**Visit note: welding-supplies house, catalogue sales to small fabrication shops**

Their customers cut strip and weld edges from steel plate by hand torch and grind the result. They want a portable gas cutting carriage on a track, with two torches cutting both edges of a strip in one pass. We would make 2,000 a year.

**The work**
- Mild steel, 5 to 50 mm thick; cuts square or bevelled up to 45° either way.
- Square strips 280 to 350 mm wide, with the track lying on the strip. Track no wider than 190 mm.
- Stepless travel from 149 to 794 mm/min, with 20 N of pull for hoses and cord.
- At least 1.3 m of cut from one track length. Lengths must join; no piece longer than 2 m.
- Circles off the track, using the shop's radius bar, which ends in an M10 screw.

**What it connects to**
- 230 V mains, 32 W input, earthed.
- Oxygen at 5 bar, acetylene at 0.3 bar, through one G 1/4 union each to EN 560 (fuel left-hand).
- Three-seat acetylene tips from their stock: 30° cone, 73 mm long.

**Conditions**
- Hot plate, slag and cutting dust, all day.
- One person sets it up. Machine plus one track length: 22 kg at most.
- Shops repair it themselves with hand tools, years after purchase.

**Money**
They list it near €1,800, so our works cost must stay under €650.

**Our side**
We are a small machine builder with casting suppliers. The volume won't pay for press tools, and our gear hobber can only feed straight across a blank.

# The design

**A strip with the track on top of it**

The track is to lie on the strip being cut, which asks for a torch on each side of it. I still check the alternative, the track beside the strip and both torches on one side. For a 350 mm strip they would hang about 69 and 419 mm outside the right-hand wheels. At 1.7 kg each, with wheels 153.5 mm apart, they lift the left wheel with 1.7 × 9.81 × 488 / 153.5 = 53 N. A 7.5 kg carriage holds it down with only 7.5 × 9.81 / 2 = 37 N, so by itself it tips. One torch goes at each end of a cross bar.

The bar is 432 mm long and puts the torches 388 mm apart at most. The right torch comes in until its slide meets the heat shield, 147.5 mm from the carriage's middle. The left must stay clear of the track's edge at 78 mm. With 10 mm of clearance the narrowest strip is about 236 mm.

The track is 170 mm wide, 1,800 mm long and 4.76 mm thick, with a dovetail at each end. Solid, it would weigh about 11 kg and break the weight limit with a 13 kg machine. Fifty 60 mm holes and two grooves bring it below 5.8 kg. It is laser cut, then grooved.

The idle wheel and the rear guide wheel run in one V groove, on its flanks and 0.4 mm clear of its floor. The drive wheel runs on the flat left edge, so groove spacing can't make the wheels fight. Driving both wheels would give more grip, but they roll on different diameters and would scrub, and on a circle they must turn at different speeds. Only the left wheel drives.

**Grip on one wheel**

I estimate 60 N on the drive wheel with the torches evenly set. Moving the bar 112 mm right, until the left slide meets the case, would shift 4.3 kg and take off 4.3 × 9.81 × 112 / 153.5 = 31 N. At an assumed friction of 0.41 that would leave 12 N of pull, which is too little. A countersunk screw through the bar therefore meets the bar holder at 40 mm; it goes in once the bar is through the holder. The bar then takes off 4.3 × 9.81 × 40 / 153.5 = 11 N, and the wheel pulls (60 − 11) × 0.41 = 20 N.

Pushing the left slide in by the 72 mm that remain before the case takes off another 1.7 × 9.81 × 72 / 153.5 = 8 N, and leaning both torches over to the right about 7 N. That leaves 34 N on the wheel and 14 N of pull, again too little.

A cast-iron counterweight therefore slides on a square bar that swings 90° to the left. Swung and slid out by 110 mm, it returns (1.7 × 220 + 0.4 × 152) × 9.81 / 153.5 = 28 N. The wheel is back at 62 N and pulls 25 N. The operator has to move the weight when he moves the torches. If the shops won't do that, a fixed weight on the left must be sized; I must ask the buyer.

**From 1,500 rpm to one turn in a hundred seconds**

On an 80 mm wheel the speeds mean 0.59 to 3.16 rpm. A DC motor with a speed board would be compact, but a shop can't mend a board years later. I take a bought 10 W capacitor motor at a constant 1,500 rpm and vary the speed mechanically.

A steel disc on its shaft touches a flat cone of phenolic laminate. The speed knob's pinion slides the motor 26.5 mm along two rods, so the contact radius on the cone goes from 5.5 to 32 mm. The disc's own contact radius is 12 mm.

Spur gears at 6:1 would need four stages behind this and would not hold the carriage still. Two worm stages, 25:1 and 38:1, do both. Speed is 1,500 × 12 / r / 950 × π × 80 = 4,762 / r, or 149 to 866 mm/min. Our hobber can't cut a throat, so the bronze wheels are hobbed straight across and touch their C45 worms over a short width; hardening for the worms isn't specified yet. They run in grease in a closed frame.

For 24 N at the wheel, with an assumed 17 % worm efficiency and 3 N mm of bearing drag, the cone needs 24 × 40 / (950 × 0.17) + 3 = 9 N mm. At r = 5.5 mm that is 1.6 N of friction. The spring presses with 12.6 N there, which grips with about 3.8 N at friction 0.3. The motor must give 1.6 × 12 = 19 N mm; 10 W at 1,500 rpm is 64 N mm. If the carriage is held fast, its drive wheel slips on the track before the cone does.

The disc's land is only 1 mm wide. Its edges still slip by 0.5 × (1/12 + 1/5.5) = 13 % at top speed, so the cone wears. The slot for its pin lets the spring follow 0.9 mm of wear.

For quick repositioning, a lever draws a sprung clutch out of the last worm wheel. Its 48 face teeth seat every π × 80 / 48 = 5.2 mm of travel. At 24 N of pull they push back with 960 / 13.75 × tan 30° = 40 N, friction left out; the spring gives 48 N.

The axle runs in a 6302 and a 6300 bearing, chosen for their shafts. Wheel loads below 100 N are far under what they carry.

**Setting the torches by hand**

Motors on the torch movements would be convenient, but the cost aim rules them out. Bar feed, two slides and two lifts share one 12-tooth pinion, one bush and one knob pattern, at 37.7 mm a turn. The bar is toothed along its whole length and serves three of the five.

With the bar fully left, the outer torch hangs 231 mm beyond the bar holder. That is 3.9 N m on a section 13.6 × 17.5 mm behind the teeth: 6 MPa, and 0.05 mm of sag.

Each torch holder turns on a 30 mm spigot, clamped by a steel plate lying in a groove. Flats in the groove stop it at 45° each way. The bevel axis is 99 mm above the plate and the tip 83 mm below that axis, so a leaned tip would stand 40 mm up. The lift lowers it by 40 mm along the torch, to 99 − 123 × cos 45° = 12 mm.

**Gas ways**

One drilled brass block on top splits the two supplies into four hoses, 600 mm long to the left torch and 900 mm to the right. Three tubes run down each torch, and the flame gases mix only in the tip. The tubes are stainless, because acetylene must not meet copper-rich alloys before the tip. The barrel round them carries no gas and can be ordinary drawn brass. The forged head takes three valves, and the narrowest cutting-oxygen way is 3 mm against the tip's 1.6 mm.

Tubes and nipples are silver brazed and leak tested first. The barrel follows with a lower-melting alloy. Six flats on the tip seat take a second spanner, so tightening a tip does not twist the torch.

**How 2,000 a year shapes the pieces**

Case, handle and bar holder are aluminium die castings with draft, machined only at seats, ways and holes. Torch slides and holders are gravity die cast. Covers, panel and retainers are laser cut, because press tools won't pay. The gear frame is sawn from a hollow extrusion. Most round steel parts are turned from bar.

**Wiring, assembly and repair**

Live passes a 0.5 A fuse and an on-off-on toggle, which selects the direction. The wires cross the motor bracket in a cast trough and end in a slack loop for its 26.5 mm of travel. Insulated plugs at socket, toggle and motor keep dust off the contacts.

The wired capacitor plate, motor unit and gear unit enter the case from below; two hollow dowels locate the gear frame. The axle with its clutch, worm wheel and bearings slides in from the left and gets its wheels. Controls and panel go on from above, then the bottom plate, bar, torches, weight and hoses. Everything inside comes out again with screwdrivers, spanners, hexagon keys, circlip pliers, a pin punch and a bearing puller.

**Check against the brief**

- Strip 280 to 350 mm: met, 236 to 388 mm with upright torches.
- Bevel 45° either way: the angle is met. The tip then stays 12 mm above the plate, 17 mm along the flame, so the cut is to be tested; if it is poor, the lift must reach lower. With both tips leaned inward at 45°, one pass cuts at most 388 − 2 × 99 = 190 mm wide, with one leaned 289 mm. Wider strips bevelled that way need a second pass or a longer bar; I must ask the buyer which.
- Plate of 5 to 50 mm: to be tested with the tips.
- 149 to 794 mm/min: met by ratio at 1,500 rpm, without load. Under load I expect to lose about 3 %, to be tested. If the disc stopped at r = 6 mm, that would miss the top speed. The speed rack therefore lets it reach r = 5.5 mm, where its land just stays on the cone: 4,762 / 5.5 × 0.97 = 840 mm/min. That bears a loss of 1 − 794 × 5.5 / 4,762 = 8 %.
- 20 N pull: to be tested, with little reserve. The stop screw in the rack bar ends its way to the right at 40 mm instead of 112, which gives back 4.3 × 9.81 × 72 / 153.5 × 0.41 = 8 N and costs reach that upright torches don't need on strips of 280 to 350 mm. At 45° the right flame meets the plate 99 × tan 45° = 99 mm inside its torch's pivot and reaches 210 + 40 − 99 = 151 mm from the carriage's middle. The right edge of a 350 mm strip under a centred track lies at 7 + 175 = 182 mm, so for that bevel the track must be laid 31 mm nearer to it. With the bar fully right and the weight straight back, upright torches have 12 + 8 = 20 N, without reserve. Missed, at 14 to 17 N, if the weight is left there with both torches leaned over to the right, the left slide pushed in, or both. With the weight swung and 110 mm out, the worst of these has 25 N, and the weight can go out 80 mm further; whether the shops will see to that is a question for the buyer.
- 1.3 m of cut: met, 1,526 mm. Lengths join; the longest piece is 1,818 mm.
- Track width: met, 170 mm of the 190 mm allowed.
- Mass: met, 18.8 kg specified with one track length; the pieces as sized add up to about 20 kg, also under the 22 kg limit but close enough that the first machine must be weighed. Machine and track are lifted separately, so one person can set it up.
- 230 V, earthed: met. 32 W input: to be tested.
- Gas unions and tips: met. Flow and tightness at 5 and 0.3 bar: to be tested.
- Circles: the guide wheel swivels, a side bracket takes the M10 screw, and an 84 mm band runs on bare plate, 5 % faster. To be tested.
- Heat and dust: to be tested. Only the right side has a heat shield. If the left side, with its air vents, gets too hot or lets in dust, it needs a shield too.
- Hand-tool repair: met for the drive, the wiring and the valves; there is no circuit board, but a new fuse holder must be soldered in and a new plug crimped. Missed for the gas ways of the torches and of the brass block, which are brazed. Each torch from head to tip seat, and the block with its nipples, are therefore stocked as leak-tested spares that a shop changes with screwdriver, spanners and hexagon key. The cone is a wearing part.
- Works cost: not costed; it must be worked out against the €650 before release. Hand setting, the shared pinion set, laser-cut sheet and the bought motor serve it.

There is no emergency stop beyond the toggle's middle position, and a hurried hand could throw a plain toggle past it into reverse with the torches lit. A separate button would stop the motor no sooner, so the toggle is one whose lever goes to the middle at a push and leaves it only when its sleeve is lifted. The tilted sleeve would strike a dust cap, so the switch is sealed in its bush instead. The supply hoses must also be lifted over the weight's bar when it swings, and could catch on it. That is unsolved: they need a holder that keeps them clear of the swing, which isn't in the model yet.

design.py (build123d, millimetres) builds the pieces and their assembly, and ends with product, the parts list, where each made piece names the folder of its shop programs. Its other words: bodies: what moves as one, the first standing still; joins: how the copies of a body hold; joints: a tree, each at 0 in the pose drawn; stops: copies that meet at the end of a range; loops: pins that close a linkage; couples: gears, screws, belts and cables; followers: pushed along until they touch; springs: their two ends; cables: drawn only; order: each copy with the way it comes from, and how far; show: about six seconds of the product at work; along: threaded on before the wire is fixed; yearly: how many are made in a year; spec: the ratings, loads, sizes and flows of such a product; drives: what moves each axis; tools: tool points with their payload. Part 1 of 4:

FILE: design.py
"""Two-torch oxy-fuel cutting carriage on a perforated track.

x runs along the rack bar, y along the track toward the handle, z up from the plate that is cut.
Drive: motor 1500 rpm, disc on cone (12:5.5 to 12:32), worms 25:1 and 38:1, clutch, 80 mm wheel: 149 to 866 mm/min.
"""

import math
from collections import namedtuple
from functools import cache

from build123d import *


X, Y, Z = Vector(1, 0, 0), Vector(0, 1, 0), Vector(0, 0, 1)
UP = (Align.CENTER, Align.CENTER, Align.MIN)
DOWN = (Align.CENTER, Align.CENTER, Align.MAX)
SIDES = (-1, 1)
COARSE = {2.5: 0.45, 3: 0.5, 4: 0.7, 5: 0.8, 6: 1, 8: 1.25, 10: 1.5}
Drilled = namedtuple("Drilled", "at way d depth size length pitch sink")  # size and length: of the thread or reamed part
Turned = namedtuple("Turned", "outside bore grooves", defaults=((), ()))  # outlines as (r, z); grooves as (d, from, to)


def plain(at, way, d, depth, sink=0):
    return Drilled(Vector(at), Vector(way).normalized(), d, depth, 0, 0, 0, sink)


def reamed(at, way, d, length, tight=0):
    return Drilled(Vector(at), way, round(d - 0.2, 1), length, d - tight, length, 0, d + 0.6)


def tapped(at, way, d, length, pitch=None):
    pitch = pitch or COARSE[d]
    return Drilled(Vector(at), way, round(d - pitch, 2), length + 2 * pitch, d, length, pitch, 0)


def steps(z, *rounds, edge=0.4, bore=False):
    """A turned outline upward from z through rounds (d, to) and cones (d, to, d at the end), its square edges chamfered."""
    far = 1000 if bore else -1000
    line = [(far, z)]
    for d, to, *cone in rounds:
        line += [p for p in ((d / 2, z), ((cone or [d])[0] / 2, to)) if p != line[-1]]
        z = to
    line.append((far, z))
    out = []
    for (r0, z0), (r, z), (r1, z1) in zip(line, line[1:], line[2:]):
        if z0 == z and r1 == r and (r0 - r) * far > 0 and edge:
            c = min(edge, 0.5 * abs(r0 - r))
            out += [(r + math.copysign(c, far), z), (r, z + c)]
        elif z1 == z and r0 == r and (r1 - r) * far > 0 and edge:
            c = min(edge, 0.5 * abs(r1 - r))
            out += [(r, z - c), (r + math.copysign(c, far), z)]
        else:
            out.append((r, z))
    return out


def corners(af, z0, z1):
    """The rounds and cones over the chamfered corners of a hexagon."""
    return (af, z0 + 0.05 * af, 1.17 * af), (1.17 * af, z1 - 0.05 * af), (1.17 * af, z1, af)


def polar(r, angle, centre=(0, 0)):
    return centre[0] + r * math.cos(math.radians(angle)), centre[1] + r * math.sin(math.radians(angle))


def worm_blank(pitch_d):
    """The rounds and cones of a worm, whose ends are chamfered to below the root."""
    return (pitch_d - 2.6, 2 - WORM_L / 2, pitch_d + 2), (pitch_d + 2, WORM_L / 2 - 2), (pitch_d + 2, WORM_L / 2, pitch_d - 2.6)


def lean(height, angle=1):
    return height * math.tan(math.radians(angle))


def inside(x, z):
    """Where a face of the case's room lies at height z, if it starts from x at the open end."""
    return x - lean(z - CASE_LOW + 1, CORE_DRAFT)


def serration(r):
    """Half the height of the clutch's pointed teeth at this radius."""
    return math.pi * r / DOG_TEETH / 2 / lean(1, DOG_ANGLE / 2)


def crest(r):
    return serration(r) - DOG_BLUNT


def valve_needle(start, *nose):
    return Turned(steps(start, *nose, (4.4, -7), (8, 0), (5.95, 21.8), (4, 27), edge=0.3), (), [(4.4, 5.2, 6.5), (3.1, 21.8, 22.9)])


# Teeth: module 1, 20 degrees
TOOTH_PITCH, PRESSURE, BACKLASH, WORM_BACKLASH = math.pi, 20, 0.1, 0.16
PINION_TEETH, PINION_SHIFT = 12, 0.3
PINION_REACH = PINION_TEETH / 2 + PINION_SHIFT  # axis to the rack's pitch line
PINION_D = 2 * PINION_REACH + 2
PINION_FACE = (-34, -16)  # from the seat of its bush
FEED = math.radians(PINION_TEETH / 2)  # mm a degree

# Track
TRACK_L, TRACK_W, TRACK_T = 1800, 170, 4.76
TRACK_X, TRACK_END = 7, 435
TRACK_HOLE, TRACK_PITCH, TRACK_ROW, TRACK_HOLES = 60, 70, 30, 50
TRACK_PLACES = [((-1) ** k * TRACK_ROW, ((TRACK_HOLES - 1) / 2 - k) * TRACK_PITCH / 2 - TRACK_L / 2) for k in range(TRACK_HOLES)]
GROOVE_X, GROOVE_FLOOR, GROOVE_DEPTH, GROOVE_RELIEF = 71.5, 3.969, 2.4, 0.4  # the wheels sit on both flanks, clear of the floor
DOVETAIL = (24, 34, 18)  # neck, head and length of the joint to the next track

# Case
CASE_W, CASE_L, CASE_LOW, CASE_EAVE, CASE_TOP = 140, 232, 17, 113, 124
CASE_X, CORNER, WALL, DECK, CORE_DRAFT = CASE_W / 2, 6, 2.6, 120, 0.7
ROOF_X, ROOF_Y = 64.5, 7
CHIN_Y, CHIN_Z = 16, 41.5  # the slant under the front face
SIDE_RIBS = (64, 92, 135, 212)
VENTS, VENT_W, VENT_H, VENT_Z = (150, 162, 174, 186), 4, 36, 78
FAN_WINDOW = (72, 58)
FAN_Z = 64
SHEET = 1.52
PANEL_TOP = CASE_TOP + SHEET
PANEL_W, COVER_Y, PANEL_Y = 128, (7.5, 51.8), (52.2, 224)
COVER_SCREWS = [(s * 59, y) for y in (18, 46) for s in SIDES]
PANEL_SCREWS = [(s * 59, y) for y in (58, 216) for s in SIDES]
BOTTOM_T, BOTTOM_R, BOTTOM_FLAT, BOTTOM_LIP = 1.21, 1.3, 16.2, 26.5
CHIN_ANGLE = math.degrees(math.atan2(CHIN_Z - CASE_LOW, CHIN_Y))
BOTTOM_SCREWS = [(s * 65.7, y) for y in (SIDE_RIBS[0], SIDE_RIBS[3]) for s in SIDES]
FAN_COVER_SCREWS = [(s * 43, FAN_Z + t * 36) for s in SIDES for t in SIDES]
THIN = 0.91

# Wheels and axle; the axle's pieces are measured along x from the middle of the case
WHEEL_D, BAND_D, WHEEL_FACE = 84, 80, 84.5
AXLE_Y, AXLE_Z = 32, TRACK_T + BAND_D / 2
GUIDE_X, TREAD, WHEEL_PLAY = TRACK_X + GROOVE_X, GROOVE_FLOOR + 2 * GROOVE_RELIEF, 0.05
IDLE_SIDE = WHEEL_D - 2 * (WHEEL_FACE - GUIDE_X) + TREAD
BOSS_X, IDLE_BOSS, PAD_X, RIB_X = 75, 77, 62, 62.2
B6302, B6300, B608 = (15, 42, 13), (10, 35, 11), (8, 22, 7)
RING_PLAY, BEARING_FLOAT, PIN_FIT, LEAD_IN = 0.01, 0.2, 0.02, 0.4  # outer rings slide into H7 seats and have end play; dowel holes under size
WAVE_SPRING = (27.8, 34.6, 0.36, 1.5, 4)  # bore, outside, thickness, working height, waves: it holds the axle against its retainer
FAR_BEARING = 61.5
FAR_SEAT = (64.6, FAR_BEARING + B6300[2] + WAVE_SPRING[3])  # from its lead-in to its floor
AXLE_ENDS, IDLE_FLOAT = (-91.1, 90.4), 0.15  # both ends stand just proud of their hubs, so that the end screws tighten on the axle itself
AXLE_KEYS = ((19, 20), (-83.5, 12))  # middle and length of the DIN 6885 keys 5 x 5
KEY_W, KEY_FIT, KEY_FLOOR, KEY_TOP = 5, 0.02, 4.5, 9.8

# Gearing
FIRST_TEETH, FIRST_WORM, FIRST_FACE = 25, 12, 8
SECOND_TEETH, SECOND_WORM, SECOND_FACE = 38, 18, 10
WORM_L = 20
SEAT_608, SEAT_6300, SEAT_6302 = 8.004, 10.004, 15.005  # k5
CONE_X, MOTOR_Z = 20, 68
WORM_X, WORM_Y = CONE_X + (FIRST_TEETH + FIRST_WORM) / 2, AXLE_Y + (SECOND_TEETH + SECOND_WORM) / 2
CONE_BEARINGS = (80, 91)
CONE_CLIP = CONE_BEARINGS[1] + B608[2]
FRAME_L, FRAME_TOP, FRAME_BACK, FRAME_STEP, FRAME_ROOF = 59, 89, CONE_CLIP + BEARING_FLOAT, 30, 73
FRAME_PROFILE = [(17, 20), (90, 20), (90, 42), (FRAME_BACK, 47), (FRAME_BACK, FRAME_TOP), (39.5, FRAME_TOP), (39.5, FRAME_ROOF), (8.6, FRAME_ROOF), (8.6, 33)]
GEAR_ROOM = [(18.5, 24), (42, 24), (46.5, FRAME_STEP), (78, FRAME_STEP), (78, 78), (44.5, 78), (44.5, 70), (41.5, 67), (21, 67), (11.2, 56), (11.2, 35)]
GEAR_COVER_T, GEAR_COVER_SCREWS, GREASE_AT = 1.21, [(13.5, 68), (50, 25), (81.5, 34), (81.5, 82)], (42, 33)
CLUTCH_SEAL, COLLAR_SEAL, SEAL_GAP = 40, 35, 0.3  # the clutch's skirt and the wheel collar's flange run in the covers as gap seals
FRAME_POSTS, POST_FLOOR, POST_D, POST_STOCK = [(7, 53), (48, 89), (7, 88)], FRAME_TOP + 9, 18, 0.5
DOWELLED, FRAME_DOWEL, DOWEL_SEAT, DOWEL_FIT = FRAME_POSTS[:2], (5.5, 8.01, 7), 4, 0.01  # hollow dowels 8 m6 round two of the screws: tight in the frame, sliding in the case
UPPER_BEARING = FRAME_TOP - BEARING_FLOAT - B6300[2]
RETAINERS = {"axle": (35, 25, 26, 150), "worm": (28, 20.5, 23, 135), "cone": (18, 12.5, 16, 0)}  # hole, rim radius, radius and angle of the ears
DOG_TEETH, DOG_ANGLE, DOG_RING, DOG_BLUNT, DOG_X, DOG_PLAY = 48, 60, (11.5, 16), 0.15, 32, 0.02  # face teeth of clutch and worm wheel, which meet at DOG_X
CLUTCH_X, CLUTCH_Y, THROW, LEVER_SWING = 16, 30, 5, 100
CLUTCH_SKIRT, CLUTCH_HUB, CLUTCH_SLACK = -3, (8, 30.5), 0.5  # engaged, the eccentric's pin stands clear of the flange by the slack
LEVER_BOSS, ECCENTRIC_D = 100, 18
LEVER_Z, LEVER_PIN, STOP_R = PANEL_TOP + SHEET + 0.15, 10, 7.5
LEVER_PLATE = (50, 32, 29)  # length, width, y of its middle
LEVER_SCREWS = [(CLUTCH_X + s * 19, 20) for s in SIDES]

CONE_R, CONE_SLOPE, CONE_APEX, CONE_HUB, CONE_GUIDE, CONE_PIN = 35, 5, 127, -14, (-25, -2.5), -10.5
DISC_R, DISC_LAND, CONTACT, CONTACT_RANGE = 12, 1, 12, (5.5, 32)
DISC_FACE = lean(DISC_LAND / 2, CONE_SLOPE)  # the land has the cone's slope and touches it along a line
DISC_D, DISC_RELIEF = 26, 0.2  # the rim falls away outside the land, so that no edge scrapes the cone when the speed is raised
MOTOR_RANGE = [CONTACT - r for r in CONTACT_RANGE[::-1]]
MOTOR_X = CONE_X - CONTACT - DISC_R
DISC_Y = CONE_APEX - lean(CONTACT, CONE_SLOPE)
CONE_FLOAT = [lean(r - CONTACT, CONE_SLOPE) for r in CONTACT_RANGE]
CONE_SLOT = (CONE_APEX + CONE_PIN + sum(CONE_FLOAT) / 2 - WORM_Y, 6.6, 2.6)  # middle, length, width: 0.9 to spare at each end of the speed range
MOTOR_Y, MOTOR_D, MOTOR_L, MOTOR_HOLES, MOTOR_PILOT, MOTOR_HUB = 146, 70, 62, 58, 30, 66
MOTOR_SHAFT = 18
DISC_FLOOR = MOTOR_SHAFT - MOTOR_Y + DISC_Y  # the disc's bore ends on the end of the shaft
BRACKET_L, BRACKET_T, ROD_Y, ROD_Z, ROD_BOSS = 72, 5, SIDE_RIBS[2], 39, 6.5
ROD_L, ROD_TIP, ROD_SLOT = 130, 8.5, (1.2, 2)  # the rods are screwed into the left rib, which also stops the motor
STOP_RIB = BRACKET_L / 2 - MOTOR_X - MOTOR_RANGE[0] - inside(0, MOTOR_Z + ROD_Z + ROD_BOSS)
BRACKET_BORE = MOTOR_PILOT + 0.1
ARM = (-41, 37, 41)  # front, underside and top of the bracket's arm
SPEED_X, SPEED_Y = 33, 97
SPEED_RACK = (2, round(inside(CASE_X - WALL, MOTOR_Z + ARM[1]) - MOTOR_X - MOTOR_RANGE[1], 1), 15.875, 6.35)  # from, to, width, thickness; its end meets the right wall at top speed
SPEED_RACK_SCREWS = [(x, 9) for x in (9, 28)]
FAN_R, FAN_ARM, FAN_ROOT, FAN_BLADE, FAN_ANGLE, FAN_BEND, FAN_SCREW = 30, 4, 12, 14, 30, 1, 6

# Electrics
SOCKET_AT, TOGGLE_AT = (-38, 100), (51.5, 183)
SOCKET_SCREWS = [polar(17, a) for a in (30, 150, 270)]
TRAY, TRAY_T, TRAY_TOP = (-58, -5, 14, 79), 6.35, 111.5  # capacitor plate
TRAY_SCREWS = [(-46, 48), (-11, 48)]
CAPACITOR_AT, CAPACITOR_EAR, STRIP_AT, FUSE_AT = (-27, 28), 24.5, (-23, 66), (-50, 66.5)
FUSE_PLAN, FUSE_EAR = (10, 28), -9.5  # the fixing screw stands outside the cover
EARTH_AT, EARTH_PAD = (-51, 86), 112  # a bare boss of the case
WIRE_CLIP_AT, WIRE_CLIP = (-17, 102), (6, 1.2, 10, 11)  # bundle, band's thickness and width, distance to its screw
WIRE_WAY = (127, 149, 12, 117.5)  # from, to, width and floor of the cast trough that takes the wires over the motor's bracket
MOTOR_SOCKET, MOTOR_PLUG = (8, 50, 39.5), (9, 8, 10)  # mouth, from the middle of the motor's flange; width, and length inside and outside
PUSH_ON = 0.04  # plugs and the fuse cover grip by so much
TOGGLE_KEY = (1.8, 5.2)  # width and floor of the keyway in the bush

# Rack bar and its holder
BAR_L, BAR_W, BAR_H = 432, 15.875, 17.462
BAR_X, BAR_Y, BAR_Z = -8, -10.5, 94
BAR_PLAY = 0.1
BAR_PINION = BAR_W / 2 - 1 + PINION_REACH  # the pinions stand so far in front of the bar's middle
BARREL_R, BARREL_LOW, SEAT = 11, -14, 26
FEED_X = 2.5
BAR_STOP = (40, 14.02)  # the bar's way to the right, and how far left of the feed pinion its stop screw then meets the holder
HOLDER_X, HOLDER_LOW, HOLDER_T = (-12, 58), -50, 5
HOLDER_SCREWS = [(-5, -44), (51, -44), (23.5, 19)]
LOCK_X, LINER_T, LINER_R, LINER_W, LINER_LIP = 45, 0.76, 0.8, 15.5, 4
LINER_FLAT = HOLDER_X[1] - HOLDER_X[0] - LINER_R
KNOB_R, KNOB_RIM = 21.5, 20.5

# Torch slides, from the bar's middle behind the torch
TORCH_XS, TORCH_OUT, TIP_Z = (-178, 210), 86, 16
SLIDE_PINION, SLEEVE_X, SLEEVE_BACK, SLEEVE_H = -30, (-46, -2), 15, 26
PINCH_Z, PINCH_FACE, SLIT_Y, SLIT_W = -24, -20.5, -1.5, 2
BEVEL_Z, BEVEL, SPIGOT_D, SPIGOT_GROOVE = 5, 45, 30, 26
FORK_FRONT, FORK_X, FORK_H, PLATE_Y, PLATE_SCREW = -33, 14.2, 44, -23, 36
# The plate is a spring: its screw seats it on the upper pad, the handle draws it onto the spigot, and the lower pad only saves it from overbending
PLATE_T, PLATE_W, PLATE_GAP, CLAMP_GAP = 6.35, 10, 0.25, 0.6
FORK_FACE, CLAMP_FACE = SPIGOT_GROOVE / 2 - PLATE_GAP, SPIGOT_GROOVE / 2 - CLAMP_GAP
FORK_FLOOR, GROOVE_W, SPIGOT_PLAY = 0.3 - BAR_PINION, PLATE_W + 0.3, 0.06

# Torch holders, from the middle of the bore
HOLDER_D, HOLDER_H, HOLDER_RISE, HOLDER_SLIT = 43, 51, 15, 5
LUG_Y, LUG_Z, LUG_X = -27, -1, 14
LIFT_SEAT, LIFT_END, LIFT_RANGE = -21, 20, (-40, 10)
DIAL_Y, DIAL_R, DIAL_T = TORCH_OUT + FORK_FRONT - 0.2, 20, 3
SPIGOT_END = TORCH_OUT - BAR_PINION - 1

# Torches, from the end of the tip
TORCH_D, TORCH_WALL, TORCH_BARREL, TORCH_PLAY = 31.75, 3.175, (72, 185), 0.1
TORCH_MIDDLE = sum(TORCH_BARREL) / 2
HOLDER_Z = BAR_Z + BEVEL_Z + HOLDER_RISE
RACK_W, RACK_H, RACK_L, RACK_SCREW, RACK_CHANNEL, RACK_HOLLOW = 9.525, 5.5, 110, 50, 4.763, 0.4
RACK_FOOT = math.sqrt(TORCH_D**2 - RACK_CHANNEL**2) / 2
LIFT_Y = RACK_FOOT + RACK_H - 1 + PINION_REACH
RACK_GAPS = [HOLDER_Z - TIP_Z - TORCH_MIDDLE + k * TOOTH_PITCH for k in range(-4, 15)]
KEYWAY = (RACK_W + 0.2, 21.5)
TUBE_D, TUBE_WALL, TUBE_LOW, TUBE_SOCKET, SEAT_TOP = 6.35, 1, 77, 6.5, 83
FUEL_Y, OXYGEN_Y, COLUMN_R, FUEL_TOP, OXYGEN_TOP = 7, -11, 8.5, 67, 47
TUBES = [(0, 0), (4, FUEL_Y), (-4, FUEL_Y)]  # cutting oxygen, preheat oxygen, fuel
VALVE_LOW, VALVE_HIGH, VALVE_R, VALVE_SEAT, VALVE_LIFT = 16.5, 55, 9.5, 16, 2
PREHEAT_SEAT, PREHEAT_NOSE = 2, (1.7, 1.98, 2.7)  # the nose's tip, root and length: it tapers by 3 degrees and never leaves the seat
CHECK_VALVE = (3, 5.5, 8, 2)  # clear way, outside, length, and its seat in the fuel nipple
CHECK_SEAT = CHECK_VALVE[1] - 0.03
VALVES = [((0, -22.5, VALVE_LOW), -Y), ((23, FUEL_Y, VALVE_LOW), X), ((16, FUEL_Y, VALVE_HIGH), X)]
HEAD_SPIGOT = (TORCH_D - 2 * TORCH_WALL - 0.1, 6)
NIPPLE_FACE, NIPPLE_SOCKET, HOSE_END, SUPPLY_END = 17, (8, 4.2), 43, 54
HOSE_THREAD, INLET_THREAD = (12, 1), (13.157, 1.337)  # M12 x 1 and G 1/4: oxygen right-hand, fuel left-hand

# Distributor
BLOCK_W, BLOCK_T, BLOCK_EDGE, BLOCK_X, BLOCK_Y = 57.15, 14.287, 0.5, 14.5, (131, PANEL_Y[1])
GALLERIES, OUTLET_YS = (5, 36), (142, 190)  # fuel, oxygen
BLOCK_SCREWS = [(20.5, y) for y in (158, 208)]
BLOCK_END_HOLE = -7.5
ELBOW_L, ELBOW_PORT, ELBOW_TILT = 20, 11, -10

# Handle, counterweight, heat shield, side bracket, guide wheel
HANDLE_X, HANDLE_ARM, HANDLE_L, GRIP_W, GRIP_H, HANDLE_FOOT, FOOT_T, HANDLE_EDGE = 64, 14, 72, 26, 14, 44, 9, 3
HANDLE_SCREWS = [(s * (HANDLE_X - HANDLE_ARM / 2), -30) for s in SIDES]
ROOT_POCKET = (-20, -4)
GRIP_RIB = 18
WEIGHT_X, WEIGHT_Y, WEIGHT_Z, WEIGHT_D, WEIGHT_T = 16, 352, 101, 96, 32
# The weight slides on a square bar that swings out to the left, against torches that are set to the right, and frees the handle
SHELF_T, SHELF_R, SHELF_TOP, SHELF_TAB, SHELF_LEG, SHELF_EDGE = 6.35, 9, 56.35, 14, 14, [(HANDLE_X, 30), (36, 50)]
SHELF_SCREWS = [(s * (HANDLE_X - SHELF_TAB / 2), 34) for s in SIDES]
SHELF_ROOT = SHELF_T + SHELF_R
WEIGHT_BAR, WEIGHT_BORE, WEIGHT_LUG, WEIGHT_PIVOT, WEIGHT_TAIL, WEIGHT_SLIDE, WEIGHT_SWING = 12.7, 13, 18, 258, 12, 190, 90
WEIGHT_DROP = WEIGHT_Z - SHELF_TOP - WEIGHT_BAR / 2
WEIGHT_END = WEIGHT_Y - WEIGHT_PIVOT + WEIGHT_T + WEIGHT_SLIDE
SWING_STOP = (WEIGHT_BAR + 5) / 2  # one pin meets the bar at one end of the swing, and its tail at the other
SHIELD_X, SHIELD_OUTLINE = 100, [(0, 103), (0, 28), (25, 5), (147, 5), (147, 103)]
SIDE_Z = 96
SHIELD_YS, SIDE_YS = (20, SIDE_RIBS[1]), (24, SIDE_RIBS[0])
SIDE_T, SIDE_BOSS = 9, (96, SIDE_Z + 3)
GUIDE_Y, GUIDE_D, GUIDE_W, GUIDE_TRAIL = 251, 28, 8, 8
GUIDE_BLOCK = (22.225, 38.1, 204, GUIDE_Y + 14, 42)  # width, height, from and to in y, underside
GUIDE_BOLTS, GUIDE_LOCK, GUIDE_EDGE = (52, 70), 15.5, 1.5
GUIDE_Z = TRACK_T - GROOVE_DEPTH + GROOVE_RELIEF + GUIDE_D / 2
FORK_SLOT, FORK_W, FORK_FLAT = (GUIDE_W + 2 * WHEEL_PLAY, -10), 18, 3  # the wing screw finds straight ahead on the stem's flat

# Turned pieces
WHEEL_SEAT, COLLAR_STOP, STOP_EDGE = 11.95, WORM_X + SECOND_FACE / 2 + 0.1, 0.1  # the worm wheel's seat ends in the collar's shoulder, whose edge is only broken
AXLE = Turned(steps(AXLE_ENDS[0], (14.96, -BOSS_X), (SEAT_6302, -PAD_X), (14.96, WORM_X - SECOND_FACE / 2 - 0.1), (WHEEL_SEAT, COLLAR_STOP - STOP_EDGE), (WHEEL_SEAT, COLLAR_STOP, WHEEL_SEAT - 2 * STOP_EDGE), (SEAT_6300, 74), (9.96, AXLE_ENDS[1])), (), [(14.3, -PAD_X, 1.1 - PAD_X)])
DRIVE_WHEEL = Turned(steps(71.5, (BAND_D, 78.5), (WHEEL_D, WHEEL_FACE), (28, 91, 26), edge=0.5), steps(BOSS_X, (15, 91), bore=True))
DRIVE_RECESS = (23, 64, 81.5)  # hub, rim and floor of the dish that covers the bearing
IDLE_HUB = (78 + WHEEL_PLAY, AXLE_ENDS[1] - IDLE_FLOAT)
IDLE_WHEEL = Turned(steps(72.5, (IDLE_SIDE, GUIDE_X - TREAD / 2, WHEEL_D), (WHEEL_D, GUIDE_X + TREAD / 2), (WHEEL_D, WHEEL_FACE, IDLE_SIDE), (28, IDLE_HUB[1], 26)), steps(72.5, (64, IDLE_HUB[0]), (14, IDLE_HUB[1]), bore=True))
GUIDE_WHEEL = Turned(steps(-GUIDE_W / 2, (GUIDE_D - GUIDE_W + TREAD, -TREAD / 2, GUIDE_D), (GUIDE_D, TREAD / 2), (GUIDE_D, GUIDE_W / 2, GUIDE_D - GUIDE_W + TREAD)), steps(-GUIDE_W / 2, (5.03, GUIDE_W / 2), bore=True, edge=0.3))
GUIDE_FORK = Turned(steps(-31, (31, 0), (9.97, 30), edge=0.6), (), [(8, GUIDE_LOCK - 3.2, GUIDE_LOCK + 3.2)])
SPRING_COLLAR = Turned(steps(1.1 - PAD_X, (22, -14)), steps(1.1 - PAD_X, (15.5, -14), bore=True))
WHEEL_COLLAR = Turned(steps(COLLAR_STOP, (17, FRAME_L - 1.5), (COLLAR_SEAL, FAR_BEARING - 0.8), (17, FAR_BEARING)), steps(COLLAR_STOP, (10.2, FAR_BEARING), bore=True))
IDLE_COLLAR = Turned(steps(FAR_BEARING + B6300[2], (17, 78)), steps(FAR_BEARING + B6300[2], (10.2, 78), bore=True))
CONE_COLLAR = Turned(steps(0, (12, 4), edge=0.3), steps(0, (8.2, 4), bore=True, edge=0.3))
CLUTCH_FACE = [(r, DOG_X - DOG_PLAY + crest(r)) for r in DOG_RING]
CLUTCH = Turned(
    [*steps(CLUTCH_SKIRT, (CLUTCH_SEAL, CLUTCH_X - 2.5 - CLUTCH_SLACK), (2 * DOG_RING[1], DOG_X))[:-2], CLUTCH_FACE[1]],
    [*steps(CLUTCH_SKIRT, (24, CLUTCH_HUB[0]), (15, CLUTCH_HUB[1]), (2 * DOG_RING[0], DOG_X), bore=True)[:-2], CLUTCH_FACE[0]],
)
WHEEL_DOGS = [[(r, DOG_X - WORM_X - crest(r)), (r, -SECOND_FACE / 2)] for r in DOG_RING]
AXLE_WHEEL = Turned(WHEEL_DOGS[1] + steps(-SECOND_FACE / 2, (SECOND_TEETH + 2, SECOND_FACE / 2), edge=0), WHEEL_DOGS[0] + steps(-SECOND_FACE / 2, (12, SECOND_FACE / 2), bore=True))
FIRST_WHEEL = Turned(steps(-FIRST_FACE / 2, (FIRST_TEETH + 2, FIRST_FACE / 2), (16, UPPER_BEARING - MOTOR_Z), edge=0), steps(-FIRST_FACE / 2, (10, UPPER_BEARING - MOTOR_Z), bore=True))
UPRIGHT_WORM = Turned(steps(FRAME_STEP - B608[2] - AXLE_Z, (SEAT_608, FRAME_STEP - AXLE_Z), (12, -WORM_L / 2), *worm_blank(SECOND_WORM), (14, MOTOR_Z - FIRST_FACE / 2 - AXLE_Z), (SEAT_6300, UPPER_BEARING + B6300[2] - AXLE_Z)))
CONE_SHAFT = Turned(steps(-WORM_L / 2, *worm_blank(FIRST_WORM), (FIRST_WORM - 2.6, CONE_BEARINGS[0] - WORM_Y), (SEAT_608, CONE_CLIP - WORM_Y), (7.95, 66.5), edge=0.2), (), [(7.6, CONE_CLIP - WORM_Y, CONE_CLIP - WORM_Y + 0.9)])
CONE = Turned(steps(CONE_HUB, (18, -7), (2 * CONE_R, -lean(CONE_R, CONE_SLOPE)), (2 * CONE_R, -lean(5, CONE_SLOPE), 10)), steps(CONE_HUB, (12, CONE_GUIDE[1]), (8.5, -lean(5, CONE_SLOPE)), bore=True, edge=0.3))
# The cone floats on a bronze sleeve with MoS2 paste: at radius 32 and friction 0.1 it has 0.28 of the offset that would jam it
CONE_SLEEVE = Turned(steps(CONE_GUIDE[0], (11.97, CONE_GUIDE[1]), edge=0.3), steps(CONE_GUIDE[0], (8, CONE_GUIDE[1]), bore=True, edge=0.2))
MOTOR_DISC = Turned(steps(-13, (18, -4), (DISC_D, -DISC_FACE - DISC_RELIEF), (DISC_D, -DISC_FACE, 2 * DISC_R + DISC_LAND), (2 * DISC_R + DISC_LAND, DISC_FACE, 2 * DISC_R - DISC_LAND), edge=0.5), steps(-13, (8, DISC_FLOOR), (6, DISC_FACE), bore=True, edge=0.2))
GUIDE_ROD = Turned(steps(-ROD_TIP, (6, 0), (7.938, ROD_L), edge=0.3), (), [(4.7, -1.6, 0)])
ECCENTRIC = Turned(steps(-34, (ECCENTRIC_D - 0.05, CASE_TOP - LEVER_BOSS - 0.2), (7.95, 42)))  # the front cover keeps it in
PINION = Turned(steps(-38, (5.95, PINION_FACE[0]), (PINION_D, PINION_FACE[1]), (7.95, 22), edge=0.3))
BUSH_AF, BUSH_TOP, KNOB_Z, KNOB_PIN = 17.462, 5.5, 5.7, 13
PINION_BUSH = Turned(steps(-15.8, (14.6, -8.5), (16, 0), *corners(BUSH_AF, 0, BUSH_TOP), edge=0.6), steps(-15.8, (8, BUSH_TOP), bore=True), [(14.6, -2, 0)])
BONNET_AF, BONNET_GLAND = 15.875, (13, 2)  # the O-ring 10 x 1.5 lies in the thread's relief, squeezed by a fifth
BONNET = Turned(steps(-7, (12, 0), *corners(BONNET_AF, 0, 11), edge=0.6), steps(-7, (8, VALVE_LIFT), (7, 3.6), (7, 4.5, 6), (6, 11), bore=True, edge=0), [(10.7, -BONNET_GLAND[1], 0)])
NEEDLE = valve_needle(-VALVE_SEAT - 0.6, (2.3, -VALVE_SEAT + 1.2, 4.4))
# 0.32 mm2 a turn and 0.67 at most: a neutral flame comes a third to two thirds of a turn open, and wide open the tip backs up 0.06 bar, less than the fuel's 0.2
PREHEAT_NEEDLE = valve_needle(-VALVE_SEAT - PREHEAT_NOSE[2], (PREHEAT_NOSE[0], -VALVE_SEAT, PREHEAT_NOSE[1]), (PREHEAT_NOSE[1], -VALVE_SEAT + 2.1, 4.4))
NEEDLE_FLAT, VALVE_KNOB_Z, VALVE_KNOB_R, VALVE_KNOB_HUB = 2.2, 12, 12.7, 10
TIP_NUT_AF = 22.225
TIP_NUT = Turned(steps(40, *corners(TIP_NUT_AF, 40, 48), (20, 56.8), edge=0.6), steps(40, (15.5, 56.8), bore=True, edge=0.3), [(18.6, 48, 50)])
TIP_CONE, FLAME_R = (16, 60, 9, 73), 3.5  # three-seat tip, 30 degrees
TIP_SEAT = Turned(steps(49, (HEAD_SPIGOT[0], SEAT_TOP)), steps(49, (20, 58.4), (19, TIP_CONE[1]), (TIP_CONE[0], TIP_CONE[3], TIP_CONE[2]), (TIP_CONE[2], 73.3), (TIP_CONE[2], 73.3 + lean(2.75, 31), 3.5), (3.5, SEAT_TOP), bore=True, edge=0))
SEAT_RINGS = [(20.6, 62, 64.5), (14, 67.5, 70)]  # fuel and preheat oxygen
SEAT_AF, SEAT_FLATS_TOP = 23, SEAT_RINGS[0][1] - 1  # a second spanner holds the seat against the tip nut; its flats end below the fuel ring
HOSE_NIPPLE = Turned(steps(-4, (7.9, 0), (12.5, 3), (HOSE_THREAD[0], 14), edge=0.5), steps(-4, (4.5, 10.1), (4.5, 14, 9), bore=True, edge=0), [(10.6, 3, 5)])
FUEL_NIPPLE = HOSE_NIPPLE._replace(bore=steps(-4, (4.5, CHECK_VALVE[3]), (CHECK_SEAT, 11), (CHECK_SEAT, 14, 9), bore=True, edge=0))
INLET_NIPPLE = Turned(steps(-4, (7.9, 0), (14, 11), (INLET_THREAD[0], 24), edge=0.5), steps(-4, (5, 19.7), (5, 24, 10), bore=True, edge=0), [(11.3, 11, 13.5)])
ELBOW = Turned(steps(-4, (9.9, 0), (13.5, 2), edge=0.3))
CLAMP_SCREW = Turned(steps(-18, (6, 0), (12, 13), edge=0.5), (), [(4.7, -2, 0)])
CLAMP_PIVOT, CLAMP_TONGUE, CLAMP_BALL = 8.5, 3.8, (30, 6)
CLAMP_ROD = (6.5, -3.5, 6.5)  # diameter, end, and end of the tongue, from the pivot
CLAMP_SLOT = (CLAMP_TONGUE + 0.2, CLAMP_PIVOT - 5)
SHIELD_COLLAR = Turned(steps(-9, (6, 0), (16, SHIELD_X - CASE_X), edge=0.5), (), [(4.7, -1.6, 0)])
SHIELD_STUD = Turned(steps(0, (7.8, 18)))
SHIELD_LOCK = 15


def ears(kind, centre=(0, 0)):
    return [polar(RETAINERS[kind][2], RETAINERS[kind][3] + a, centre) for a in (0, 180)]


def pinion_bore(at, way):
    """Thread for the bush, and the journal's hole beyond the pinion's room."""
    return [tapped(at, way, 16, 10.5, 1), reamed(Vector(at) + way * PINION_ROOM[1], way, 6, 4.5)._replace(depth=5.1, sink=0)]


# Holes
PINION_ROOM = (15, 0.2 - PINION_FACE[0])
CASE_HOLES = [
    *[tapped((x, y, CASE_TOP), -Z, 4, 8.2) for x, y in COVER_SCREWS + PANEL_SCREWS + LEVER_SCREWS],
    *[tapped((SOCKET_AT[0] + x, SOCKET_AT[1] + y, CASE_TOP), -Z, 3, 5.5) for x, y in SOCKET_SCREWS],
    tapped((WIRE_CLIP_AT[0] + WIRE_CLIP[3], WIRE_CLIP_AT[1], CASE_TOP), -Z, 3, 5.5),
    tapped((*EARTH_AT, CASE_TOP), -Z, 4, 13.5),
    *[tapped((x, y, CASE_TOP), -Z, 5, 11) for x, y in BLOCK_SCREWS],
    *[plain((x, y, CASE_TOP), -Z, 4.5, 13.5, 9.2) for x, y in TRAY_SCREWS],
    *[plain((x, y, POST_FLOOR), -Z, 5.5, POST_FLOOR - FRAME_TOP + 1) for x, y in FRAME_POSTS],
    reamed((CLUTCH_X, CLUTCH_Y, CASE_TOP), -Z, ECCENTRIC_D, 25)._replace(d=ECCENTRIC_D - 0.5, sink=0),
    tapped((SPEED_X, SPEED_Y, CASE_TOP), -Z, 16, 12.5, 1),
    *[tapped((x, y, CASE_LOW), Z, 4, 8.2) for x, y in BOTTOM_SCREWS],
    *[tapped((FEED_X + x, 0, BAR_Z + z), Y, 5, 12.5) for x, z in HOLDER_SCREWS],
    *[tapped((x, CASE_L, z), -Y, 4, 10) for x, z in FAN_COVER_SCREWS],
    *[tapped((x, CASE_L, CASE_EAVE + z), -Y, 5, 10) for x, z in HANDLE_SCREWS],
    *[tapped((-CASE_X, y, SIDE_Z), X, 5, 12) for y in SIDE_YS],
    *[tapped((-BOSS_X, y, z), X, 3, 7.5) for y, z in ears("axle", (AXLE_Y, AXLE_Z))],
    *[tapped((CASE_X, y, SIDE_Z), -X, 6, 12.5) for y in SHIELD_YS],
    *[tapped((CASE_X, SIDE_RIBS[3], z), -X, 6, 12) for z in GUIDE_BOLTS],
    *[reamed((CASE_X, ROD_Y, MOTOR_Z + s * ROD_Z), -X, 8, 11.5) for s in SIDES],
    *[tapped((-CASE_X, ROD_Y, MOTOR_Z + s * ROD_Z), X, 6, 12.5) for s in SIDES],
    *[tapped((x, CASE_L, z), -Y, 6, 11.5) for x, z in SHELF_SCREWS],
]
FRAME_BORES = [  # for bearings 6300 and 608
    ((WORM_X, WORM_Y, FRAME_TOP), -Z, [(B6300[1] + RING_PLAY, 12), (B608[1] + RING_PLAY, FRAME_TOP - FRAME_STEP + B608[2]), (18, 70)]),
    ((CONE_X, FRAME_BACK, MOTOR_Z), -Y, [(B608[1] + RING_PLAY, FRAME_BACK - CONE_BEARINGS[0]), (18, 21)]),
]
FRAME_HOLES = [
    *[tapped((x, y, FRAME_TOP - DOWEL_SEAT), -Z, 5, 8.7) for x, y in DOWELLED],
    tapped((*FRAME_POSTS[2], FRAME_TOP), -Z, 5, 12.3),
    plain((CLUTCH_X, CLUTCH_Y, FRAME_ROOF), -Z, ECCENTRIC_D + 0.5, 7.5),
    tapped((*GREASE_AT, FRAME_ROOF), -Z, 6, 8),
    *[tapped((x, y, z), way, 3, 5.6) for x, way in ((0, X), (FRAME_L, -X)) for y, z in GEAR_COVER_SCREWS],
    *[tapped((x, y, FRAME_TOP), -Z, 3, 7.5) for x, y in ears("worm", (WORM_X, WORM_Y))],
    *[tapped((x, FRAME_BACK, z), -Y, 3, 7.5) for x, z in ears("cone", (CONE_X, MOTOR_Z))],
]
BRACKET_HOLES = [
    reamed((-BRACKET_L / 2, ROD_Y - MOTOR_Y, ROD_Z), X, 8, BRACKET_L + 1),
    plain((-BRACKET_L / 2, ROD_Y - MOTOR_Y, -ROD_Z), X, 8.2, BRACKET_L + 1, 8.8),
    *[plain((s * MOTOR_HOLES / 2, 0, t * MOTOR_HOLES / 2), -Y, 4.5, 5.5) for s in SIDES for t in SIDES],
    *[plain((x, SPEED_Y + PINION_REACH - MOTOR_Y + y, ARM[2]), -Z, 4.5, 5, 8.96) for x, y in SPEED_RACK_SCREWS],
]
SPEED_RACK_HOLES = [tapped((x, y, 0), -Z, 4, 8) for x, y in SPEED_RACK_SCREWS]
TRAY_HOLES = [
    *[tapped((x, y, TRAY_T), -Z, 4, TRAY_T + 1.6) for x, y in (*TRAY_SCREWS, (CAPACITOR_AT[0] - CAPACITOR_EAR, CAPACITOR_AT[1]))],
    *[tapped((x, y, TRAY_T), -Z, 2.5, TRAY_T + 1) for x, y in ((FUSE_AT[0] - FUSE_EAR, FUSE_AT[1]), *[(STRIP_AT[0] + s * 4, STRIP_AT[1]) for s in SIDES])],
]
AXLE_HOLES = [tapped((0, 0, z), -s * Z, 6, 12.5) for s, z in zip(SIDES, AXLE_ENDS)]
ECCENTRIC_HOLES = [reamed((0, -THROW, ECCENTRIC.outside[0][1]), Z, 5, 7.3, PIN_FIT), plain((0, -4, LEVER_Z + LEVER_PIN - LEVER_BOSS), Y, 2.5, 9)]
LEVER_HOLES = [reamed((0, 0, 0), Z, 8, 15.2), reamed((STOP_R, 0, 0), Z, 3, 4.7, PIN_FIT), plain((0, -8, LEVER_PIN), Y, 2.5, 17)]
PINION_HOLES = [plain((-4, 0, KNOB_PIN), X, 2.5, 9)]
KNOB_HOLES = [reamed((0, 0, 0), Z, 8, 18), plain((-8.2, 0, KNOB_PIN - KNOB_Z), X, 2.5, 17.5)]
DISC_SPRING, SHIM = (8.2, 16, 0.4, 0.65), 0.5  # DIN 2093 C 16: bore, outside, thickness and fitted height
SPEED_KNOB_Z, END_PLAY = 6.1, 0.2  # the two disc springs draw the pinion up against its bush
SHIM_Z = BUSH_TOP + 2 * DISC_SPRING[3]
SPEED_CLIP, SPEED_FLAT = SHIM_Z + SHIM + 0.8, (3.4, 9.5)  # top of the circlip that holds the springs; the knob's flat, and where it starts
SPEED_HUB = SPEED_CLIP + 0.4 - SPEED_KNOB_Z
SPEED_SHAFT = Turned(steps(PINION_FACE[0], (PINION_D, PINION_FACE[1]), (7.95, 23.2), edge=0.3), (), [(7.6, SPEED_CLIP - END_PLAY - 0.9, SPEED_CLIP - END_PLAY)])
SPEED_KNOB_HOLES = [reamed((0, 0, SPEED_HUB), Z, 8, 17.3 - SPEED_HUB), tapped((0, 24.5, KNOB_PIN + END_PLAY - SPEED_KNOB_Z), -Y, 4, 22.3)]
FIRST_WHEEL_HOLES = [plain((0, -8, 7), Y, 2.5, 17)]
UPRIGHT_WORM_HOLES = [plain((-5, 0, MOTOR_Z + 7 - AXLE_Z), X, 2.5, 11)]
CONE_HOLES = [plain((-9, 0, CONE_PIN), X, 2.5, 19)]
CONE_SLEEVE_HOLES = [plain((-6, 0, CONE_PIN), X, 2.5, 13)]
DISC_HOLES = [tapped((9, 0, -8.5), -X, 4, 7)]
BAR_HOLES = [tapped((s * BAR_L / 2, 0, 0), -s * X, 6, 12.5) for s in SIDES]  # end stops of the slides
BAR_STOP_HOLE = tapped((FEED_X - sum(BAR_STOP) - BAR_X, 1, BAR_H / 2), -Z, 5, BAR_H + 1)._replace(sink=11.4)  # the screw's end stands out below
BAR_HOLDER_PINION = pinion_bore((0, BAR_Y - BAR_PINION, SEAT), -Z)
BAR_HOLDER_HOLES = [tapped((LOCK_X, BAR_Y, SEAT), -Z, 6, 19.5), *[plain((x, -HOLDER_T, z), Y, 5.5, 6) for x, z in HOLDER_SCREWS]]
SLIDE_PINION_BORE = pinion_bore((SLIDE_PINION, -BAR_PINION, SEAT), -Z)
SLIDE_HOLES = [
    plain((SLIDE_PINION, PINCH_FACE, PINCH_Z), Y, 6.6, SLIT_Y - PINCH_FACE - 0.5),
    tapped((SLIDE_PINION, SLEEVE_BACK, PINCH_Z), -Y, 6, SLEEVE_BACK + 3),
    *[tapped((x, PLATE_Y, BEVEL_Z + s * PLATE_SCREW), -X, 6, 15.5) for s, x in zip(SIDES, (CLAMP_FACE, FORK_FACE))],
]
LIFT_BORE = pinion_bore((LIFT_SEAT, LIFT_Y, 0), X)
TORCH_HOLDER_HOLES = [plain((-LUG_X, LUG_Y, LUG_Z), X, 5.5, 13), tapped((LUG_X, LUG_Y, LUG_Z), -X, 5, 13.5)]
BARREL_HOLES = [*[tapped((0, TORCH_D / 2, s * RACK_SCREW), -Y, 3, 4.5) for s in SIDES], plain((0, -TORCH_D / 2, 43), Y, 2.5, 4.5)]
RACK_HOLES = [plain((0, RACK_FOOT + RACK_H, s * RACK_SCREW), -Y, 3.4, 6.5, 6.72) for s in SIDES]
TUBE_R = math.hypot(*TUBES[1])
SEAT_HOLES = [plain((x, y, TUBE_LOW + 0.5), (x * (r / TUBE_R - 1), y * (r / TUBE_R - 1), z - TUBE_LOW), 2, TUBE_LOW - z + 1.5) for (x, y), r, z in ((TUBES[1], 7.1, SEAT_RINGS[1][2]), (TUBES[2], 9.9, SEAT_RINGS[0][2]))]
HEAD_PASSAGES = [
    *[plain((x, y, 0), Z, d, z) for (x, y), d, z in zip(TUBES, (3.5, 3, 5), (VALVE_LOW + 1.6, VALVE_LOW + 1.6, VALVE_HIGH - 1))],
    plain((0, OXYGEN_Y, OXYGEN_TOP - NIPPLE_SOCKET[1]), -Z, 4, OXYGEN_TOP - NIPPLE_SOCKET[1] - VALVE_LOW),
    *[plain(Vector(at) - way * VALVE_SEAT, -way, 3, depth) for (at, way), depth in zip(VALVES[::2], (6.7, 4.2))],
    reamed(Vector(VALVES[1][0]) - X * VALVE_SEAT, -X, PREHEAT_SEAT, 3.3)._replace(sink=0),
]
HEAD_SLANTS = [plain((1.5, FUEL_Y, FUEL_TOP - 3.5), (1, 0, -3), 3, 7), plain((2.1, -11.2, VALVE_LOW), (12.5, 29.5, 0), 2, 18)]  # fuel inlet; oxygen on to the preheat valve
VALVE_THREADS = [tapped(at, -way, 12, 8.5, 1) for at, way in VALVES]
VALVE_FACE, VALVE_ROOMS = 20, [BONNET_GLAND, (11, 10.2), (8, VALVE_SEAT)]
BLOCK_HOLES = [
    *[plain((x, BLOCK_Y[1], BLOCK_T / 2), -Y, d, depth) for x in GALLERIES for d, depth in ((10, 4.2), (7, BLOCK_Y[1] - OUTLET_YS[0] + 1))],
    *[plain((x, y, BLOCK_T), -Z, NIPPLE_SOCKET[0], 6) for x in GALLERIES for y in OUTLET_YS],
    *[plain((x, y, BLOCK_T), -Z, 5.5, BLOCK_T + 1) for x, y in BLOCK_SCREWS],
    tapped((BLOCK_END_HOLE, BLOCK_Y[0], BLOCK_T / 2), Y, 5, 8),
]
ELBOW_HOLES = [plain((0, 0, -4), Z, 6, ELBOW_PORT + 5), plain((BLOCK_T / 2, 0, ELBOW_PORT), -X, NIPPLE_SOCKET[0], 6)]
HANDLE_HOLES = [plain((x, 0, z), Y, 5.5, FOOT_T + 1.5) for x, z in HANDLE_SCREWS]
SHELF_HOLES = [
    *[plain((x, 0, SHELF_TOP - z), Y, 6.6, SHELF_T + 1) for x, z in SHELF_SCREWS],
    plain((-WEIGHT_X, WEIGHT_PIVOT - CASE_L, 0), Z, 6.2, SHELF_T + 1),
    reamed((-WEIGHT_X - SWING_STOP, WEIGHT_PIVOT - CASE_L + SWING_STOP, 0), Z, 5, SHELF_T + 1.5, PIN_FIT),
]
WEIGHT_BAR_HOLES = [tapped((0, 0, -WEIGHT_BAR / 2), Z, 6, WEIGHT_BAR + 2.5), plain((-WEIGHT_BAR / 2, WEIGHT_Y - WEIGHT_PIVOT - 1.25, 0), X, 2.5, WEIGHT_BAR + 1), tapped((0, WEIGHT_END, 0), -Y, 6, 12.5)]
WEIGHT_HOLES = [plain((-WEIGHT_DROP, 0, 0), Z, WEIGHT_BORE + 0.5, WEIGHT_T + 1), tapped((-WEIGHT_DROP - WEIGHT_LUG, 0, WEIGHT_T / 2), X, 6, 14)]
SIDE_HOLES = [*[plain((y, SIDE_Z, SIDE_T), -Z, 5.5, 11, 11.2) for y in SIDE_YS], tapped((*SIDE_BOSS, 19), -Z, 10, 22.5)]
GUIDE_BLOCK_HOLES = [
    reamed((GUIDE_X, GUIDE_Y, GUIDE_BLOCK[4]), Z, 10, 31),
    tapped((GUIDE_X, GUIDE_BLOCK[3], GUIDE_BLOCK[4] + GUIDE_LOCK), -Y, 6, 12.5),
    *[plain((CASE_X + GUIDE_BLOCK[0], SIDE_RIBS[3], z), -X, 6.6, 23.5) for z in GUIDE_BOLTS],
]
GUIDE_FORK_HOLES = [reamed((-FORK_W / 2, GUIDE_TRAIL, GUIDE_Z - GUIDE_BLOCK[4]), X, 5, FORK_W + 1.5, PIN_FIT)]
CLAMP_SCREW_HOLES = [plain((-6, 0, CLAMP_PIVOT), X, 2.5, 13)]
CLAMP_HANDLE_HOLES = [plain((-CLAMP_TONGUE / 2, 0, 0), X, 2.5, 5)]
SHIELD_COLLAR_HOLES = [plain((0, 0, SHIELD_X - CASE_X), -Z, 8, 19, 8.8), tapped((8, 0, SHIELD_LOCK), -X, 4, 6.2)]
SHIELD_STUD_HOLES = [tapped((0, 0, 0), Z, 4, 7.8)]

# Springs: wire, outside, active coils, free and fitted length
CONE_WASHER_Y = CONE_CLIP + 0.9
CONE_SPRING = (1.1, 15, 4, 21, CONE_APEX + CONE_HUB - CONE_WASHER_Y - 1.6)
CLUTCH_SPRING = (1.8, 20, 4, 33, CLUTCH_HUB[0] + 14)  # 48 N; the teeth push back with 32 N when the drive wheel slips


def on(at, way, x=None):
    """The place at a point, with z along way."""
    return Location(Plane(Vector(at), x_dir=x, z_dir=way))


def half_section(shape):
    """The sketch that is revolved about z for a turned piece."""
    hollow = list(shape.bore) or [(0, shape.outside[0][1]), (0, shape.outside[-1][1])]
    with BuildSketch(Plane.XZ) as half:
        Polygon(*shape.outside, *hollow[::-1], align=None)
        for d, z0, z1 in shape.grooves:
            with Locations((d / 2, z0)):
                Rectangle(50, z1 - z0, align=Align.MIN, mode=Mode.SUBTRACT)
    return half.sketch

def outline(plane, *points):
    with BuildSketch(plane) as face:
        turn = sum(a[0] * b[1] - a[1] * b[0] for a, b in zip(points, points[1:] + points[:1]))
        Polygon(*(points if turn > 0 else points[::-1]), align=None)
    return face.sketch


def oblong(plane, u0, u1, v0, v1, r=0):
    with BuildSketch(plane) as face:
        with Locations(((u0 + u1) / 2, (v0 + v1) / 2)):
            Rectangle(abs(u1 - u0), abs(v1 - v0))
        if r:
            fillet(face.vertices(), r)
    return face.sketch


def across_y(y):
    """The plane with x and z as its axes, facing the front."""
    return Plane.XZ.offset(-y)


def peg(at, way, d, length, draft=0, mode=Mode.ADD):
    """Adds or cuts a round that starts at a point and narrows by its draft."""
    with Locations(on(at, way)):
        if draft:
            Cone(d / 2, d / 2 - lean(length, draft), length, align=UP, mode=mode)
        else:
            Cylinder(d / 2, length, align=UP, mode=mode)


def drill(holes):
    """Cuts drilled, reamed and tapped holes, each with the drill's point."""
    tools = []
    for h in holes:
        r, top = h.d / 2, (h.size or h.d) / 2
        mouth = [(h.sink / 2, 0), (top, h.sink / 2 - top)] if h.sink else [(top, 0)]
        wider = [(top, h.length), (r, h.length)][: 1 + (h.length < h.depth)] if h.size else []
        side = outline(Plane.XZ, (0, -0.5), (mouth[0][0], -0.5), *mouth, *wider, (r, h.depth), (0, h.depth + lean(r, 31)))
        tools.append(Solid.revolve(side.face(), 360, Axis.Z).moved(on(h.at, h.way)))
    if tools:
        add(tools, mode=Mode.SUBTRACT)


def flange(plane, t, r, angle, length):
    """Section of a bend and its leg: the sheet arrives along the plane's x, lies from 0 to t, and turns toward its y."""
    centre, way = (0, r + t), polar(length, angle)
    inner, outer = polar(r, angle - 90, centre), polar(r + t, angle - 90, centre)
    with BuildSketch(plane) as face:
        with BuildLine():
            CenterArc(centre, r + t, -90, angle)
            Polyline(outer, Vector(outer) + way, Vector(inner) + way, inner)
            CenterArc(centre, r, -90, angle)
            Line((0, t), (0, 0))
        make_face()
    return face.sketch


def gear(z, teeth, shift, backlash):
    """Involute teeth at height z, one of them on +x."""
    a = math.radians(PRESSURE)
    base, root, tip = teeth / 2 * math.cos(a), teeth / 2 + shift - 1.25, teeth / 2 + shift + 1
    start = max(base, root)

    def half(r):
        b = math.acos(min(base / r, 1))
        return math.degrees((TOOTH_PITCH / 2 + 2 * shift * math.tan(a) - backlash) / teeth + math.tan(a) - a - math.tan(b) + b)

    with BuildSketch(Plane.XY.offset(z)) as face:
        with BuildLine():
            for k in range(teeth):
                mid, pitch = k * 360 / teeth, 360 / teeth
                for s in SIDES:
                    ThreePointArc(*[polar(r, mid + s * half(r)) for r in (start, 0.6 * start + 0.4 * tip, tip)])
                    if root < base:
                        Line(polar(root, mid + s * half(root)), polar(base, mid + s * half(base)))
                ThreePointArc(*[polar(tip, mid + s * half(tip)) for s in (-1, 0, 1)])
                ThreePointArc(*[polar(root, mid + b) for b in (half(root), pitch / 2, pitch - half(root))])
        make_face()
    return face.sketch


def tooth_gap(backlash):
    """A rack's gap as (along, above the pitch line)."""
    half = (TOOTH_PITCH / 2 + backlash) / 2
    return [(s * (half + lean(h, PRESSURE)), h) for s, h in ((-1, -1.25), (1, -1.25), (1, 1.2), (-1, 1.2))]


def rack_gaps(plane, places):
    """Gaps along the plane's x, which is the pitch line; the teeth point along its y."""
    with BuildSketch(plane) as gaps:
        with Locations(*[(u, 0) for u in places]):
            Polygon(*tooth_gap(0), align=None)
    return gaps.sketch


def cut_worm(pitch_d):
    """Cuts a right-hand single thread whose groove crosses +x at z = 0."""
    gap = Face(Wire.make_polygon([(pitch_d / 2 + h, 0, u) for u, h in tooth_gap(0)]))
    turn = Solid.sweep(gap, Wire([Edge.make_helix(TOOTH_PITCH, TOOTH_PITCH, pitch_d / 2)]), is_frenet=True)
    for k in range(-4, 4):
        add(turn.moved(Pos(0, 0, (k + 0.125) * TOOTH_PITCH) * Rot(0, 0, 45)), mode=Mode.SUBTRACT, clean=False)


def cut_dogs(z, way):
    """Cuts the radial V grooves of face teeth that point this way along z; the two halves lie half a pitch apart."""
    ends = []
    for r in (DOG_RING[0] - 1, DOG_RING[1] + 0.5):
        half = lean(serration(r) + crest(r) + DOG_BLUNT / 2, DOG_ANGLE / 2)
        ends.append(Wire.make_polygon([(r, 0, z - way * serration(r)), *[(r, s * half, z + way * (crest(r) + DOG_BLUNT / 2)) for s in SIDES]]))
    groove = Solid.make_loft(ends, ruled=True)
    with PolarLocations(0, DOG_TEETH, (way > 0) * 180 / DOG_TEETH):
        add(groove, mode=Mode.SUBTRACT)


def hexagon(af, z0, z1):
    """Cuts six flats."""
    with BuildSketch(Plane.XY.offset(z0)) as waste:
        Circle(af)
        RegularPolygon(af / 2, 6, major_radius=False, mode=Mode.SUBTRACT)
    extrude(waste.sketch, z1 - z0, mode=Mode.SUBTRACT)


def turned(shape, holes=()):
    with BuildPart() as piece:
        revolve(half_section(shape))
        drill(holes)
    return piece.part


def plate(flat, t, holes=()):
    with BuildPart() as piece:
        extrude(flat, t)
        drill(holes)
    return piece.part


# ---- Track


def track_flat():
    neck, head, length = DOVETAIL
    with BuildSketch() as flat:
        RectangleRounded(TRACK_W, TRACK_L, 2, align=(Align.CENTER, Align.MAX))
        for y, play, mode in ((0, 0.2, Mode.SUBTRACT), (-TRACK_L, 0, Mode.ADD)):
            with Locations((-TRACK_ROW, y)):
                Polygon((neck / 2 + play, 0), (-neck / 2 - play, 0), (-head / 2 - play, -length - play), (head / 2 + play, -length - play), align=None, mode=mode)
        with Locations(*TRACK_PLACES):
            Circle(TRACK_HOLE / 2, mode=Mode.SUBTRACT)
    return flat.sketch


def make_track():
    with BuildPart() as track:
        extrude(track_flat(), TRACK_T)
        with BuildSketch(Plane.XZ):
            with Locations(*[(s * GROOVE_X, TRACK_T) for s in SIDES]):
                Trapezoid(GROOVE_FLOOR + 2 * GROOVE_DEPTH, GROOVE_DEPTH, 45, rotation=180, align=(Align.CENTER, Align.MIN))
        extrude(amount=TRACK_L, mode=Mode.SUBTRACT)
    return track.part


# ---- Case and covers


def case_plan(z, half, end, corner):
    """The case's eight-sided plan, end in from both ends."""
    right = [(half - corner, end), (half, end + corner), (half, CASE_L - end - corner), (half - corner, CASE_L - end)]
    return outline(Plane.XY.offset(z), *right, *[(-x, y) for x, y in right[::-1]])


def retainer_rim(kind, plane=Plane.XY, centre=(0, 0), more=0):
    _, rim, reach, angle = RETAINERS[kind]
    with BuildSketch(plane) as face:
        with Locations(centre):
            Circle(rim + more)
            SlotCenterToCenter(2 * reach, 8 + 2 * more, rotation=angle)
    return face.sketch


def case_rib(x0, x1, y0, y1, depth, draft=CORE_DRAFT):
    """Takes a rib that hangs from the deck out of the case's room."""
    rib = Solid.extrude_taper(oblong(Plane.XY, x0, x1, -y0, -y1, 2.2).face(), Z * depth, draft)
    add(rib.moved(on((0, 0, DECK), -Z, X)), mode=Mode.SUBTRACT)
